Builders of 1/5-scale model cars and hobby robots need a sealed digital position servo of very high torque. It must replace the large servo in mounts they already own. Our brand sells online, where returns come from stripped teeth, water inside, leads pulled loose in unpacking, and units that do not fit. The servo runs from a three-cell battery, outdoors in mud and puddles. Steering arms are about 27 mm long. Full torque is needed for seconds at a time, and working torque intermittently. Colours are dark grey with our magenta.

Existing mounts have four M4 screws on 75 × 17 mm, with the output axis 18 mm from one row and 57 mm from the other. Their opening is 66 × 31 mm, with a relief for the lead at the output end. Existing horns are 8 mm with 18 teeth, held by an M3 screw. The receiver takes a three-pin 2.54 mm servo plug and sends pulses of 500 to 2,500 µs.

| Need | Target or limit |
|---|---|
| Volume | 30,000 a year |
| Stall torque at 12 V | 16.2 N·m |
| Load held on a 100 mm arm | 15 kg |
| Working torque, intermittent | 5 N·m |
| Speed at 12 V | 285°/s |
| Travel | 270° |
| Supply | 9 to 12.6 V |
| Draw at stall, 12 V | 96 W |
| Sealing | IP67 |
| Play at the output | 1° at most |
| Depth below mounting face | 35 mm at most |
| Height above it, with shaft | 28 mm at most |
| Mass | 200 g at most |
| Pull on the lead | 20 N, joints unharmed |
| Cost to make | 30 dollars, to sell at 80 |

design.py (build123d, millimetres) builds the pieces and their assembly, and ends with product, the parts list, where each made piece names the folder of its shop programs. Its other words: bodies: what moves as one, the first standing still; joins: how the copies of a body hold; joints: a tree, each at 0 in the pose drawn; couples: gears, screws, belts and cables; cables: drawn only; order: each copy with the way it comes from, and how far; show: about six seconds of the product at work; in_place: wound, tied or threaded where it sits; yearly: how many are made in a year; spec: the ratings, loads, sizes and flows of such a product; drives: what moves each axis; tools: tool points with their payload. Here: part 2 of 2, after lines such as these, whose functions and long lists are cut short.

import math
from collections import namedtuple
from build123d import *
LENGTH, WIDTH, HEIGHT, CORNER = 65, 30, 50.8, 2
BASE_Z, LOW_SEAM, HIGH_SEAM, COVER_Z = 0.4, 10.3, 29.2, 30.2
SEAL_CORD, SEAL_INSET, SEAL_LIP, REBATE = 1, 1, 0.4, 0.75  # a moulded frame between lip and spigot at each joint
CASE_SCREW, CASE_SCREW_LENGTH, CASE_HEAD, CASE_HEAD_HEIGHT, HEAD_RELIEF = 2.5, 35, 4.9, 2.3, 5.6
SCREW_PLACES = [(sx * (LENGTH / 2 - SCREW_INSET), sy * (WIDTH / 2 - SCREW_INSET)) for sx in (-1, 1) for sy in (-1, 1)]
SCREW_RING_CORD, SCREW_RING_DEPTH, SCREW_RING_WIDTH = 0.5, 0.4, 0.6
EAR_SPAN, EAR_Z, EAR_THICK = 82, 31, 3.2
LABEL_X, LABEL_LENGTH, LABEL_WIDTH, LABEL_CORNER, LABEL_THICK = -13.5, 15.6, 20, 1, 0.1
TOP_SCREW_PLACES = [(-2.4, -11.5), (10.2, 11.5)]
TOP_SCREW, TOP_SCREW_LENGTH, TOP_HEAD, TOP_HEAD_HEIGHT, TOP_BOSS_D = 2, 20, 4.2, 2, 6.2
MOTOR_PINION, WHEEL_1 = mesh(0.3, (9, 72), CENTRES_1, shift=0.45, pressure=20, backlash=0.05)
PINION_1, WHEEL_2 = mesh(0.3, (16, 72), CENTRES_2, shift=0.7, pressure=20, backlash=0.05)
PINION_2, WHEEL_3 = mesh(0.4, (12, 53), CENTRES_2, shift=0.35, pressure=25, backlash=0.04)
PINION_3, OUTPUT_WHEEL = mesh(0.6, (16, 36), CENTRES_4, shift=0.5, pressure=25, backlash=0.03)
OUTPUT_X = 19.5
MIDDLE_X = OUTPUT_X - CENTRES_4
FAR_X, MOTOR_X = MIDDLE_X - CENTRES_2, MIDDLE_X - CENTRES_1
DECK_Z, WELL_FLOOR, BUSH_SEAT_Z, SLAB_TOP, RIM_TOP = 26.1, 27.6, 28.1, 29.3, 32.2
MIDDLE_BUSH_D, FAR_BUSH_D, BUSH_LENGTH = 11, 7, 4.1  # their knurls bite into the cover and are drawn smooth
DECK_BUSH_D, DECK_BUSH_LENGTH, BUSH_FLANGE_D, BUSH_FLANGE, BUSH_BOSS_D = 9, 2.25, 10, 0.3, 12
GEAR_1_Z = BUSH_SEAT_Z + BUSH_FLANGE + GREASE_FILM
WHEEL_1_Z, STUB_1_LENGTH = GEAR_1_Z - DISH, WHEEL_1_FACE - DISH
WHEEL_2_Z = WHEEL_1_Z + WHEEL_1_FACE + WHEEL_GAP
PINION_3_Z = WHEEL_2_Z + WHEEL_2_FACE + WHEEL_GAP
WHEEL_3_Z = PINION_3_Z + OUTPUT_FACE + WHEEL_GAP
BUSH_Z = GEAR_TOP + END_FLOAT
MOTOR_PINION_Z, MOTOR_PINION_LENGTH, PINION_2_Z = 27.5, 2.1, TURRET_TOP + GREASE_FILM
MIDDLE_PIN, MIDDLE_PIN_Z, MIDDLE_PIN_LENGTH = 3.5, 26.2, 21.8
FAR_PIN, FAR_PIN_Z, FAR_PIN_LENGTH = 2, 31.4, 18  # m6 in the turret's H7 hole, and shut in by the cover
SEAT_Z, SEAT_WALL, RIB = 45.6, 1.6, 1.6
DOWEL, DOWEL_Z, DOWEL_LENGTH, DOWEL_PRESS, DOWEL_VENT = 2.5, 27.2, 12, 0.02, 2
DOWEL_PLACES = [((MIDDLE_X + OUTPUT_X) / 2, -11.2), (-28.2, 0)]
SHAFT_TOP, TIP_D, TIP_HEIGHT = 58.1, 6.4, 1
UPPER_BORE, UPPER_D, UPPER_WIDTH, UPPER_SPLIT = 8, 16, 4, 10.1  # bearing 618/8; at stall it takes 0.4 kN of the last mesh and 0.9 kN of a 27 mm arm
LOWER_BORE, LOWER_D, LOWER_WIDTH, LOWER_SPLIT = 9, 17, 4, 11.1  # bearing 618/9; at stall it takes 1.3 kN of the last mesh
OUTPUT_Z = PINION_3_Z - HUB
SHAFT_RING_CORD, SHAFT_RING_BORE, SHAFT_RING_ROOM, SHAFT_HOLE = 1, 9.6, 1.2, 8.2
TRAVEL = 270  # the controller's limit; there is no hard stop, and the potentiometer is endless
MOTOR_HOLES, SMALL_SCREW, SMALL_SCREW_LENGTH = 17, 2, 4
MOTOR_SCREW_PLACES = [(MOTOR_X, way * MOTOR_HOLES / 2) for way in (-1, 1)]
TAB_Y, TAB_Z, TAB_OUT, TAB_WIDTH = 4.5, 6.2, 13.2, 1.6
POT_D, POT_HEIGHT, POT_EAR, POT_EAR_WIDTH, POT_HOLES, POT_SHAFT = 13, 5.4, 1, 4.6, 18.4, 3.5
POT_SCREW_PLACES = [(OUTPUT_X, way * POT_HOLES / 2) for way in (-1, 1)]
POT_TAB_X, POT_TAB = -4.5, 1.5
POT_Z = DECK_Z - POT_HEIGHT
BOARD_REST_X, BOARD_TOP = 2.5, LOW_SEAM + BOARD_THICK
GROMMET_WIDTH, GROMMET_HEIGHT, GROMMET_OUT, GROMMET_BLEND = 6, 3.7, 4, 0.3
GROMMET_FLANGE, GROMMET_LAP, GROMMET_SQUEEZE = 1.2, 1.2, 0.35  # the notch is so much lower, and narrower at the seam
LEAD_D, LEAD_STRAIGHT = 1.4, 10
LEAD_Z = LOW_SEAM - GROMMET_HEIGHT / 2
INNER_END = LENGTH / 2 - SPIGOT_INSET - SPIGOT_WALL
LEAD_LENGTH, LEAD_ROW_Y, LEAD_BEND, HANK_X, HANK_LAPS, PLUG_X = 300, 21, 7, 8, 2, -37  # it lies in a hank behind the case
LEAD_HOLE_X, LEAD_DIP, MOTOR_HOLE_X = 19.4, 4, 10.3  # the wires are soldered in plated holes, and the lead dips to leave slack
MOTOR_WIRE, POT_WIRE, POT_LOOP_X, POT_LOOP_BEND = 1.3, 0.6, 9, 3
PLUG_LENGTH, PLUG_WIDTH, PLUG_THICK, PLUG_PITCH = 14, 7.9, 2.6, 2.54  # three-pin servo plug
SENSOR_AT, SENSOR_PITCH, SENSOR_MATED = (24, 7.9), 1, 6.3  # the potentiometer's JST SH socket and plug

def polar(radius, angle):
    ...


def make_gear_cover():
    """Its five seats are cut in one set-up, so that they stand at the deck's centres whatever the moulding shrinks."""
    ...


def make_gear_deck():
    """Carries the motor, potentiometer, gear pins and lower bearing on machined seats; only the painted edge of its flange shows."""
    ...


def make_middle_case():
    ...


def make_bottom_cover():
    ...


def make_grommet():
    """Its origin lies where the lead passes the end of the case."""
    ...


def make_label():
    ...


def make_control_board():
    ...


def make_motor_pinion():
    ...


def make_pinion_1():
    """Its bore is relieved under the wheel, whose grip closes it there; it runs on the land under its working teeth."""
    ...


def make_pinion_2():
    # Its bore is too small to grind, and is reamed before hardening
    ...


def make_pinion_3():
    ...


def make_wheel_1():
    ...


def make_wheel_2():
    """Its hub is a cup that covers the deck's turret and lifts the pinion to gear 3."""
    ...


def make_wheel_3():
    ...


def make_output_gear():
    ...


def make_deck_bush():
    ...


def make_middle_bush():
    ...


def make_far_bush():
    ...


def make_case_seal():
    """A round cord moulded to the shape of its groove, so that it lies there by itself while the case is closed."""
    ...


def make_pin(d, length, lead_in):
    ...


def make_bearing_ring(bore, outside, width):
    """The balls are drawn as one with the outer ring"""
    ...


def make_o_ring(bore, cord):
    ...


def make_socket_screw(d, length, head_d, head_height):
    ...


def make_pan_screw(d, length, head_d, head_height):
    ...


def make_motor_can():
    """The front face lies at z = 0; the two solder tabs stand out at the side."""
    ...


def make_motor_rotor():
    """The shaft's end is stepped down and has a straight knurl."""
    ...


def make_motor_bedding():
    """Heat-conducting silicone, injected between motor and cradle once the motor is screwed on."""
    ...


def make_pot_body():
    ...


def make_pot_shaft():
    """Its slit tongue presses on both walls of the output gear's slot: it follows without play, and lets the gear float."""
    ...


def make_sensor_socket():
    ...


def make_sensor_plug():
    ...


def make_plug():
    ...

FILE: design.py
def lead_way():
    """The middle of the lead from the grommet, round its hank, to the plug: places and headings in degrees."""
    x, y, z, r = LENGTH / 2 + GROMMET_OUT + LEAD_STRAIGHT, LEAD_ROW_Y, LEAD_D / 2, LEAD_BEND
    way = [((INNER_END - GROMMET_FLANGE, 0, LEAD_Z), 0), ((x, 0, LEAD_Z), 0), ((x + y / 2, y / 2, (LEAD_Z + z) / 2), 90), ((x, y, z), 180)]
    outside_hank = x - LENGTH / 2 + math.pi * (y + r) / 2 + x - PLUG_X - r
    back = round(HANK_X - (LEAD_LENGTH - outside_hank) / HANK_LAPS / 2 + math.pi * r, 1)
    for _ in range(HANK_LAPS):
        way += [((back, y, z), 180), ((back - r, y + r, z), 90), ((back, y + 2 * r, z), 0)]
        z += LEAD_D
        way += [((HANK_X, y + 2 * r, z), 0), ((HANK_X + r, y + r, z), 270), ((HANK_X, y, z), 180)]
    return way + [((back - r, y, z), 180), ((PLUG_X + r, y, PLUG_THICK / 2), 180), ((PLUG_X, y - r, PLUG_THICK / 2), 270)]


def wire(d, colour, *stations):
    return {"d": d, "finish": f"{colour} plastic", "through": [["case", list(place), list(heading)] for place, heading in stations]}


def lead_wire(k, colour):
    """One of the three wires, k places to the left of the middle one, from its hole in the board."""
    *way, ((plug_x, plug_y, plug_z), _) = lead_way()
    stations = [((LEAD_HOLE_X, k * PLUG_PITCH, LOW_SEAM), (0, 0, -1)), ((LEAD_HOLE_X + LEAD_DIP, k * (PLUG_PITCH + LEAD_D) / 2, LOW_SEAM - LEAD_DIP), (1, 0, 0))]
    for (x, y, z), angle in way:
        dx, dy = polar(1, math.radians(angle))
        stations.append(((x - dy * k * LEAD_D, y + dx * k * LEAD_D, z), (dx, dy, 0)))
    return wire(LEAD_D, colour, *stations, ((plug_x + k * PLUG_PITCH, plug_y, plug_z), (0, -1, 0)))


def motor_wire(k, colour):
    tab, hole = (MOTOR_X + TAB_OUT, k * TAB_Y, TAB_Z), (MOTOR_HOLE_X, k * TAB_Y, LOW_SEAM)
    return wire(MOTOR_WIRE, colour, (tab, (1, 0, 0)), (hole, (0, 0, 1)))


def pot_wire(k, colour):
    """From its tab round a loop to the plug; drawn out, it reaches the board outside the case."""
    (x, y), r, apart = SENSOR_AT, POT_LOOP_BEND, k * SENSOR_PITCH
    tab_z, plug_z = POT_Z - POT_TAB, BOARD_TOP + SENSOR_MATED
    return wire(POT_WIRE, colour,
                ((OUTPUT_X + POT_TAB_X, -k * PLUG_PITCH, tab_z), (0, 0, -1)), ((POT_LOOP_X + r, -2 * apart, tab_z - r), (-1, 0, 0)),
                ((POT_LOOP_X, r - apart, plug_z + r + apart), (0, 1, 0)), ((POT_LOOP_X + r, y, plug_z + r + apart), (1, 0, 0)),
                ((x - r, y, plug_z + r + apart), (1, 0, 0)), ((x + apart, y, plug_z), (0, 0, -1)))


if __name__ == "__main__":
    flip = Rotation(180, 0, 0)
    # Each gear is turned so that a tooth faces a gap.
    motor_turn, gear_2_turn = 180 / MOTOR_PINION.teeth, 180 / WHEEL_2.teeth
    gear_3_turn = -gear_2_turn * PINION_2.teeth / WHEEL_3.teeth
    output_turn = (180 - gear_3_turn * PINION_3.teeth) / OUTPUT_WHEEL.teeth
    case_seal, case_ring, top_ring = make_case_seal(), make_o_ring(CASE_SCREW, SCREW_RING_CORD), make_o_ring(TOP_SCREW, SCREW_RING_CORD)
    case_screw = make_socket_screw(CASE_SCREW, CASE_SCREW_LENGTH, CASE_HEAD, CASE_HEAD_HEIGHT)
    top_screw = make_socket_screw(TOP_SCREW, TOP_SCREW_LENGTH, TOP_HEAD, TOP_HEAD_HEIGHT)
    small_screw, dowel = make_pan_screw(SMALL_SCREW, SMALL_SCREW_LENGTH, 4, 1.6), make_pin(DOWEL, DOWEL_LENGTH, 0.2)
    assembly = Compound(children=[
        Location((0, 0, 0)) * make_middle_case(),  # Middle case-1
        Location((0, 0, 0)) * make_gear_deck(),  # Gear deck-1
        Location((0, 0, 0)) * make_gear_cover(),  # Gear cover-1
        Location((0, 0, 0)) * make_bottom_cover(),  # Bottom cover-1
        Location((LENGTH / 2, 0, LEAD_Z)) * make_grommet(),  # Grommet-1
        Location((LABEL_X, 0, HEIGHT - LABEL_THICK)) * make_label(),  # Label-1
        Location((0, 0, LOW_SEAM)) * make_control_board(),  # Control board-1
        Location((*SENSOR_AT, BOARD_TOP)) * make_sensor_socket(),  # Sensor socket-1
        Location((*SENSOR_AT, BOARD_TOP)) * make_sensor_plug(),  # Sensor plug-1
        Location((MOTOR_X, 0, DECK_Z)) * make_motor_can(),  # Motor can-1
        Location((MOTOR_X, 0, DECK_Z)) * make_motor_rotor(),  # Motor rotor-1
        Location((MOTOR_X, 0, 0)) * make_motor_bedding(),  # Motor bedding-1
        Location((MOTOR_X, 0, MOTOR_PINION_Z), motor_turn) * make_motor_pinion(),  # Motor pinion-1
        Location((MIDDLE_X, 0, WHEEL_1_Z)) * make_wheel_1(),  # First wheel-1
        Location((MIDDLE_X, 0, GEAR_1_Z)) * make_pinion_1(),  # First pinion-1
        Location((FAR_X, 0, WHEEL_2_Z), gear_2_turn) * make_wheel_2(),  # Second wheel-1
        Location((FAR_X, 0, PINION_2_Z), gear_2_turn) * make_pinion_2(),  # Second pinion-1
        Location((MIDDLE_X, 0, WHEEL_3_Z), gear_3_turn) * make_wheel_3(),  # Third wheel-1
        Location((MIDDLE_X, 0, PINION_3_Z), gear_3_turn) * make_pinion_3(),  # Third pinion-1
        Location((OUTPUT_X, 0, OUTPUT_Z), output_turn) * make_output_gear(),  # Output gear-1
        Location((MIDDLE_X, 0, MIDDLE_PIN_Z)) * make_pin(MIDDLE_PIN, MIDDLE_PIN_LENGTH, 0.2),  # Middle pin-1
        Location((FAR_X, 0, FAR_PIN_Z)) * make_pin(FAR_PIN, FAR_PIN_LENGTH, 0.15),  # Far pin-1
        *[Location((x, y, DOWEL_Z)) * dowel for x, y in DOWEL_PLACES],  # Dowel
        Location((MIDDLE_X, 0, BUSH_SEAT_Z + BUSH_FLANGE - DECK_BUSH_LENGTH)) * make_deck_bush(),  # Deck bush-1
        Location((MIDDLE_X, 0, BUSH_Z + BUSH_LENGTH)) * flip * make_middle_bush(),  # Middle bush-1
        Location((FAR_X, 0, BUSH_Z + BUSH_LENGTH)) * flip * make_far_bush(),  # Far bush-1
        Location((OUTPUT_X, 0, OUTPUT_Z)) * make_bearing_ring(LOWER_BORE, LOWER_SPLIT, LOWER_WIDTH),  # Lower bearing inner ring-1
        Location((OUTPUT_X, 0, OUTPUT_Z)) * make_bearing_ring(LOWER_SPLIT + 0.1, LOWER_D, LOWER_WIDTH),  # Lower bearing outer ring-1
        Location((OUTPUT_X, 0, SEAT_Z)) * make_bearing_ring(UPPER_BORE, UPPER_SPLIT, UPPER_WIDTH),  # Upper bearing inner ring-1
        Location((OUTPUT_X, 0, SEAT_Z)) * make_bearing_ring(UPPER_SPLIT + 0.1, UPPER_D, UPPER_WIDTH),  # Upper bearing outer ring-1
        Location((OUTPUT_X, 0, POT_Z)) * make_pot_body(),  # Potentiometer-1
        Location((OUTPUT_X, 0, POT_Z), output_turn) * make_pot_shaft(),  # Potentiometer shaft-1
        Location((OUTPUT_X, 0, SEAT_Z + UPPER_WIDTH + SHAFT_RING_ROOM - SHAFT_RING_CORD / 2)) * make_o_ring(UPPER_BORE, SHAFT_RING_CORD),  # Shaft ring-1
        *[Location((0, 0, z)) * case_seal for z in (LOW_SEAM + REBATE / 2, HIGH_SEAM - REBATE / 2, COVER_Z + REBATE / 2)],  # Case seal
        *[Location((x, y, CASE_HEAD_HEIGHT + SCREW_RING_DEPTH / 2)) * case_ring for x, y in SCREW_PLACES],  # Case screw ring
        *[Location((x, y, HEIGHT - TOP_HEAD_HEIGHT - SCREW_RING_DEPTH / 2)) * top_ring for x, y in TOP_SCREW_PLACES],  # Top screw ring
        *[Location((x, y, CASE_HEAD_HEIGHT)) * flip * case_screw for x, y in SCREW_PLACES],  # Case screw
        *[Location((x, y, HEIGHT - TOP_HEAD_HEIGHT)) * top_screw for x, y in TOP_SCREW_PLACES],  # Top screw
        *[Location((x, y, WELL_FLOOR)) * small_screw for x, y in MOTOR_SCREW_PLACES],  # Motor screw
        *[Location((x, y, DECK_Z - POT_EAR)) * flip * small_screw for x, y in POT_SCREW_PLACES],  # Potentiometer screw
        Location((PLUG_X, LEAD_ROW_Y - LEAD_BEND, 0), 270) * make_plug(),  # Plug-1
    ])

NYLON = {"material": "PA6-GF30", "finish": "#454545 plastic"}
GEAR_STEEL = {"material": "case-hardening steel 16MnCr5", "finish": "steel"}
BRASS = {"material": "brass C360", "finish": "brass"}
NITRILE = {"material": "rubber NBR", "finish": "black rubber"}
MOTOR = "brushed DC motor 24.4 x 24, 3 poles, 12 V, 17000 rpm, 1.3 Ohm, stall 60 mNm at 8.9 A, 2 mm shaft with a knurled 1.2 mm end"
POTENTIOMETER = "potentiometer 5 kOhm, endless, track of 300 degrees, 13 mm, with ears, a 5 mm neck and a 3.5 mm shaft with a slit tongue"
BEARING_STEEL = {"material": "bearing steel 100Cr6", "finish": "steel"}
# Neither bearing has a cage: 15 and 16 balls of 2.38 mm give these ratings by ISO 76.
UPPER_BEARING = "full-complement ball bearing ISO 618/8 8x16x4, open, static rating 1190 N"
LOWER_BEARING = "full-complement ball bearing ISO 618/9 9x17x4, open, static rating 1300 N"
ABOVE, BELOW = [0, 0, 1], [0, 0, -1]


def copies(name, count):
    return [f"{name}-{k + 1}" for k in range(count)]


def put(names, side, travel):
    return {"put": [names] if isinstance(names, str) else names, "from": side, "travel": travel}


def hinge(name, x, z, **more):
    return {"name": name, "type": "hinge", "on": "case", "moves": name, "at": [x, 0, z], "axis": [0, 0, 1], **more}


def male_thread(d, pitch, length):
    """A negative pitch forms its own thread."""
    return [{"male": True, "d": d, "pitch": pitch, "from": [0, 0, 0], "to": [0, 0, -length]}]


product = {
    "name": "Digital servo 150 kg cm, 12 V, 270 degrees",
    "yearly": 30000,
    "pieces": {
        "Gear cover": {"folder": "gear_cover", **NYLON},
        "Gear deck": {"folder": "gear_deck", "material": "aluminium A380", "finish": "#454545 paint"},
        "Bottom cover": {"folder": "bottom_cover", **NYLON},
        "Middle case": {"folder": "middle_case", "material": "aluminium 6063-T6", "finish": "#e040b0 anodised aluminium"},
        "Grommet": {"folder": "grommet", "material": "rubber NBR", "finish": "#454545 rubber"},
        "Case seal": {"folder": "case_seal", **NITRILE},
        "Label": {"folder": "label", "material": "PET", "finish": "white plastic"},
        "Control board": {"folder": "control_board", "material": "FR4", "finish": "green plastic"},
        "Motor pinion": {"folder": "motor_pinion", **GEAR_STEEL},
        "First wheel": {"folder": "first_wheel", **GEAR_STEEL},
        "First pinion": {"folder": "first_pinion", **GEAR_STEEL},
        "Second wheel": {"folder": "second_wheel", **GEAR_STEEL},
        "Second pinion": {"folder": "second_pinion", **GEAR_STEEL},
        "Third wheel": {"folder": "third_wheel", **GEAR_STEEL},
        "Third pinion": {"folder": "third_pinion", **GEAR_STEEL},
        "Output gear": {"folder": "output_gear", "material": "case-hardening steel 16MnCr5", "finish": "#454545 blackened steel"},
        "Deck bush": {"folder": "deck_bush", **BRASS},
        "Middle bush": {"folder": "middle_bush", **BRASS},
        "Far bush": {"folder": "far_bush", **BRASS},
        "Motor can": {"bought": MOTOR, "material": "steel", "finish": "zinc steel", "grams": 33,
                      "threads": [{"male": False, "d": SMALL_SCREW, "pitch": 0.4, "from": [0, y, 0], "to": [0, y, -3]} for y in (-MOTOR_HOLES / 2, MOTOR_HOLES / 2)]},
        "Motor rotor": {"bought": MOTOR, "material": "steel", "finish": "steel", "grams": 15},
        "Motor bedding": {"bought": "heat-conducting silicone adhesive, 1.5 W/mK", "material": "silicone", "finish": "white rubber", "grams": 0.5},
        "Potentiometer": {"bought": POTENTIOMETER, "material": "PBT-GF30", "finish": "black plastic", "grams": 1.5},
        "Potentiometer shaft": {"bought": POTENTIOMETER, "material": "acetal (POM)", "finish": "white plastic", "grams": 0.4},
        "Sensor socket": {"bought": "socket JST BM03B-SRSS-TB, 3 pins at 1 mm, keyed", "material": "PA6", "finish": "white plastic", "grams": 0.1},
        "Sensor plug": {"bought": "plug JST SHR-03V-S, 3 sockets at 1 mm, keyed, crimped on the potentiometer's wires", "material": "PA6", "finish": "white plastic", "grams": 0.1},
        "Lower bearing inner ring": {"bought": LOWER_BEARING, **BEARING_STEEL, "grams": 1},
        "Lower bearing outer ring": {"bought": LOWER_BEARING, **BEARING_STEEL, "grams": 2.7},
        "Upper bearing inner ring": {"bought": UPPER_BEARING, **BEARING_STEEL, "grams": 0.9},
        "Upper bearing outer ring": {"bought": UPPER_BEARING, **BEARING_STEEL, "grams": 2.5},
        "Middle pin": {"bought": "needle roller DIN 5402 3.5x21.8, hardened to 60 HRC, ground", **BEARING_STEEL, "grams": 1.6},
        "Far pin": {"bought": "hardened dowel pin ISO 8734 2x18, 60 HRC, ground", **BEARING_STEEL, "grams": 0.45},
        "Dowel": {"bought": "hardened dowel pin ISO 8734 2.5x12, 60 HRC, ground", **BEARING_STEEL, "grams": 0.45},
        "Shaft ring": {"bought": "ORING 8x1", **NITRILE},
        "Case screw ring": {"bought": "ORING 2.5x0.5", **NITRILE},
        "Top screw ring": {"bought": "ORING 2x0.5", **NITRILE},
        "Case screw": {"bought": "thread-forming screw for plastics 2.5x35, hexagon socket head, zinc plated", "material": "bolt steel 23MnB4", "finish": "zinc steel", "grams": 1.4,
                       "threads": male_thread(CASE_SCREW, -0.95, CASE_SCREW_LENGTH)},
        "Top screw": {"bought": "machine screw M2x20, hexagon socket head", "material": "stainless steel 304", "finish": "steel", "grams": 0.6,
                      "threads": male_thread(TOP_SCREW, 0.4, TOP_SCREW_LENGTH)},
        "Motor screw": {"bought": "ISO7045 M2x4"},  # set with thread-locker, which "joins" leaves out
        "Potentiometer screw": {"bought": "ISO7045 M2x4"},
        "Plug": {"bought": "servo plug, 3 sockets at 2.54 mm, keyed, crimped on the lead", "material": "PA6", "finish": "black plastic", "grams": 0.6},
    },
    "bodies": {
        "case": ["Middle case-1"],
        "output": ["Output gear-1", "Lower bearing outer ring-1", "Upper bearing inner ring-1", "Potentiometer shaft-1"],
        "gear 3": ["Third wheel-1", "Third pinion-1"],
        "gear 2": ["Second wheel-1", "Second pinion-1"],
        "gear 1": ["First wheel-1", "First pinion-1"],
        "rotor": ["Motor rotor-1", "Motor pinion-1"],
    },
    "joins": [
        ["Motor pinion-1", "Motor rotor-1", "press"],
        *[[f"{stage} wheel-1", f"{stage} pinion-1", "press"] for stage in ("First", "Second", "Third")],
        ["Lower bearing outer ring-1", "Output gear-1", "press"],
        *[[name, "Gear deck-1", "press"] for name in ("Deck bush-1", *copies("Dowel", 2))],
        *[[name, "Gear cover-1", "press"] for name in ("Middle bush-1", "Far bush-1", "Upper bearing outer ring-1")],
        ["Middle pin-1", "Deck bush-1", "press"],
        *[["Motor bedding-1", name, "glue"] for name in ("Motor can-1", "Middle case-1")],
        ["Sensor socket-1", "Control board-1", "solder"],
        ["Sensor plug-1", "Sensor socket-1", "press"],
        ["Label-1", "Gear cover-1", "glue"],
    ],
    "joints": [
        hinge("output", OUTPUT_X, SEAT_Z, range=[-TRAVEL / 2, TRAVEL / 2]),
        hinge("gear 3", MIDDLE_X, PINION_3_Z),
        hinge("gear 2", FAR_X, PINION_2_Z),
        hinge("gear 1", MIDDLE_X, GEAR_1_Z),
        hinge("rotor", MOTOR_X, DECK_Z),
    ],
    "couples": [
        {"follows": "gear 3", "drive": "output", "ratio": -OUTPUT_WHEEL.teeth / PINION_3.teeth, "between": ["Third pinion-1", "Output gear-1"]},
        {"follows": "gear 2", "drive": "gear 3", "ratio": -WHEEL_3.teeth / PINION_2.teeth, "between": ["Second pinion-1", "Third wheel-1"]},
        {"follows": "gear 1", "drive": "gear 2", "ratio": -WHEEL_2.teeth / PINION_1.teeth, "between": ["First pinion-1", "Second wheel-1"]},
        {"follows": "rotor", "drive": "gear 1", "ratio": -WHEEL_1.teeth / MOTOR_PINION.teeth, "between": ["Motor pinion-1", "First wheel-1"]},
    ],
    # 60 mN m x 357.75 x 0.77 (greased teeth and plain bores) gives 16.5 N m at stall; 17000 rpm / 357.75 gives 285 degrees a second.
    "drives": [{"joint": "output", "by": ["Motor can-1", "Motor rotor-1"], "rated": 5, "peak": 16.2, "speed": 285, "brake": False}],
    # The payload is what stall holds on an arm of 100 mm; no arm is drawn, so it stands on the shaft
    "tools": [{"on": "Output gear-1", "at": [OUTPUT_X, 0, SHAFT_TOP], "payload_kg": 15}],
    # Rails: VBAT, 9 to 12.6 V and 8.9 A into a cold stalled motor, comes from the host by the red and black wires to J1, and passes the 10 A fuse F1;
    # +5V, 10 mA, comes from the regulator U2. The servo plug bears 3 A for good, and the stall current only for seconds.
    # Motor: two wires from J2 and the H-bridge Q1 to Q4. The driver U3 switches each leg high or low, never both; at rest both are low and short the motor.
    # Sensors, all read by the controller U1: the potentiometer by three wires to J3, the motor's current by the shunt R2 and its amplifier U4, its heat by the thermistor RT1.
    # Command: the white wire to J1 and U1. There is no holding brake and no stop input; the host stops the servo by cutting VBAT.
    # The controller's program is not part of this design; it must keep the range, cap the draw at 96 W and the torque at 17.3 N m, fold the current back to 2 A after 3 s of stall, and lower it further above 70 C
    # The lead is a ribbon, drawn as three wires
    "cables": [
        *[lead_wire(k, colour) for k, colour in ((-1, "black"), (0, "#b01820"), (1, "white"))],
        *[motor_wire(k, colour) for k, colour in ((-1, "black"), (1, "red"))],
        *[pot_wire(k, colour) for k, colour in ((-1, "black"), (0, "white"), (1, "red"))],
    ],
    # Grease and wires have no steps
    # On the bench the lead, with its plug and grommet on it, and the two motor wires are soldered into the board. The output gear goes on the centred
    # potentiometer in plain view, and a thin sleeve covers the spline while the cover goes on. The servo is then turned over, so that the lowest seal lies
    # in its rebate; the potentiometer is plugged in, the board is laid in, and the motor wires are soldered to their tabs, which stand free above it.
    "order": [
        *[{"group": f"{stage} gear", "steps": [{"put": [f"{stage} pinion-1"]}, put(f"{stage} wheel-1", side, 12)]} for stage, side in (("First", BELOW), ("Second", BELOW), ("Third", ABOVE))],
        {"group": "output", "steps": [{"put": ["Output gear-1"]}, put(["Lower bearing inner ring-1", "Lower bearing outer ring-1"], BELOW, 8)]},
        {"group": "motor", "steps": [{"put": ["Motor can-1", "Motor rotor-1"]}, put("Motor pinion-1", ABOVE, 6)]},
        {"group": "deck", "steps": [
            {"put": ["Gear deck-1"]},
            put("Deck bush-1", ABOVE, 12),
            put(["Middle pin-1", "Far pin-1", *copies("Dowel", 2)], ABOVE, 12),
            put(["Potentiometer-1", "Potentiometer shaft-1"], BELOW, 14),
            put(copies("Potentiometer screw", 2), BELOW, 12)]},
        {"group": "cover", "steps": [
            {"put": ["Gear cover-1"]},
            put(["Middle bush-1", "Far bush-1", "Shaft ring-1"], BELOW, 22),
            put(["Upper bearing inner ring-1", "Upper bearing outer ring-1"], BELOW, 20),
            put(copies("Top screw ring", 2), ABOVE, 6)]},
        {"group": "board", "steps": [{"put": ["Control board-1"]}, put("Sensor socket-1", ABOVE, 4), put("Sensor plug-1", ABOVE, 6)]},
        {"group": "bottom", "steps": [{"put": ["Bottom cover-1"]}, put(copies("Case screw ring", 4), BELOW, 5)]},
        {"put": ["Middle case-1"]},
        put("Case seal-2", ABOVE, 4),
        put("@deck", ABOVE, 14),
        put("@motor", BELOW, 24),
        put(copies("Motor screw", 2), ABOVE, 24),
        {"put": ["Motor bedding-1"], "in_place": "poured"},
        put("@First gear", ABOVE, 22),
        put("@Second gear", ABOVE, 22),
        put("@output", ABOVE, 20),
        put("@Third gear", ABOVE, 26),
        put("Case seal-3", ABOVE, 28),
        put("@cover", ABOVE, 30),
        put(copies("Top screw", 2), ABOVE, 28),
        put("Case seal-1", BELOW, 12),
        put("@board", BELOW, 18),
        put("Grommet-1", BELOW, 10),
        put("@bottom", BELOW, 14),
        put(copies("Case screw", 4), BELOW, 40),
        put("Label-1", ABOVE, 10),
        put("Plug-1", [0, -1, 0], 10),
    ],
    "show": [{"move": {"output": angle}, "seconds": seconds} for angle, seconds in ((TRAVEL / 2, 1.2), (-TRAVEL / 2, 2.2), (60, 1.6), (0, 1))],
    "spec": {"size": [EAR_SPAN, WIDTH, SHAFT_TOP], "grams": 190, "volts": 12, "watts": 96, "ip": 67, "loads": [{"joint": "output", "newton_metres": 16.2}]},
}
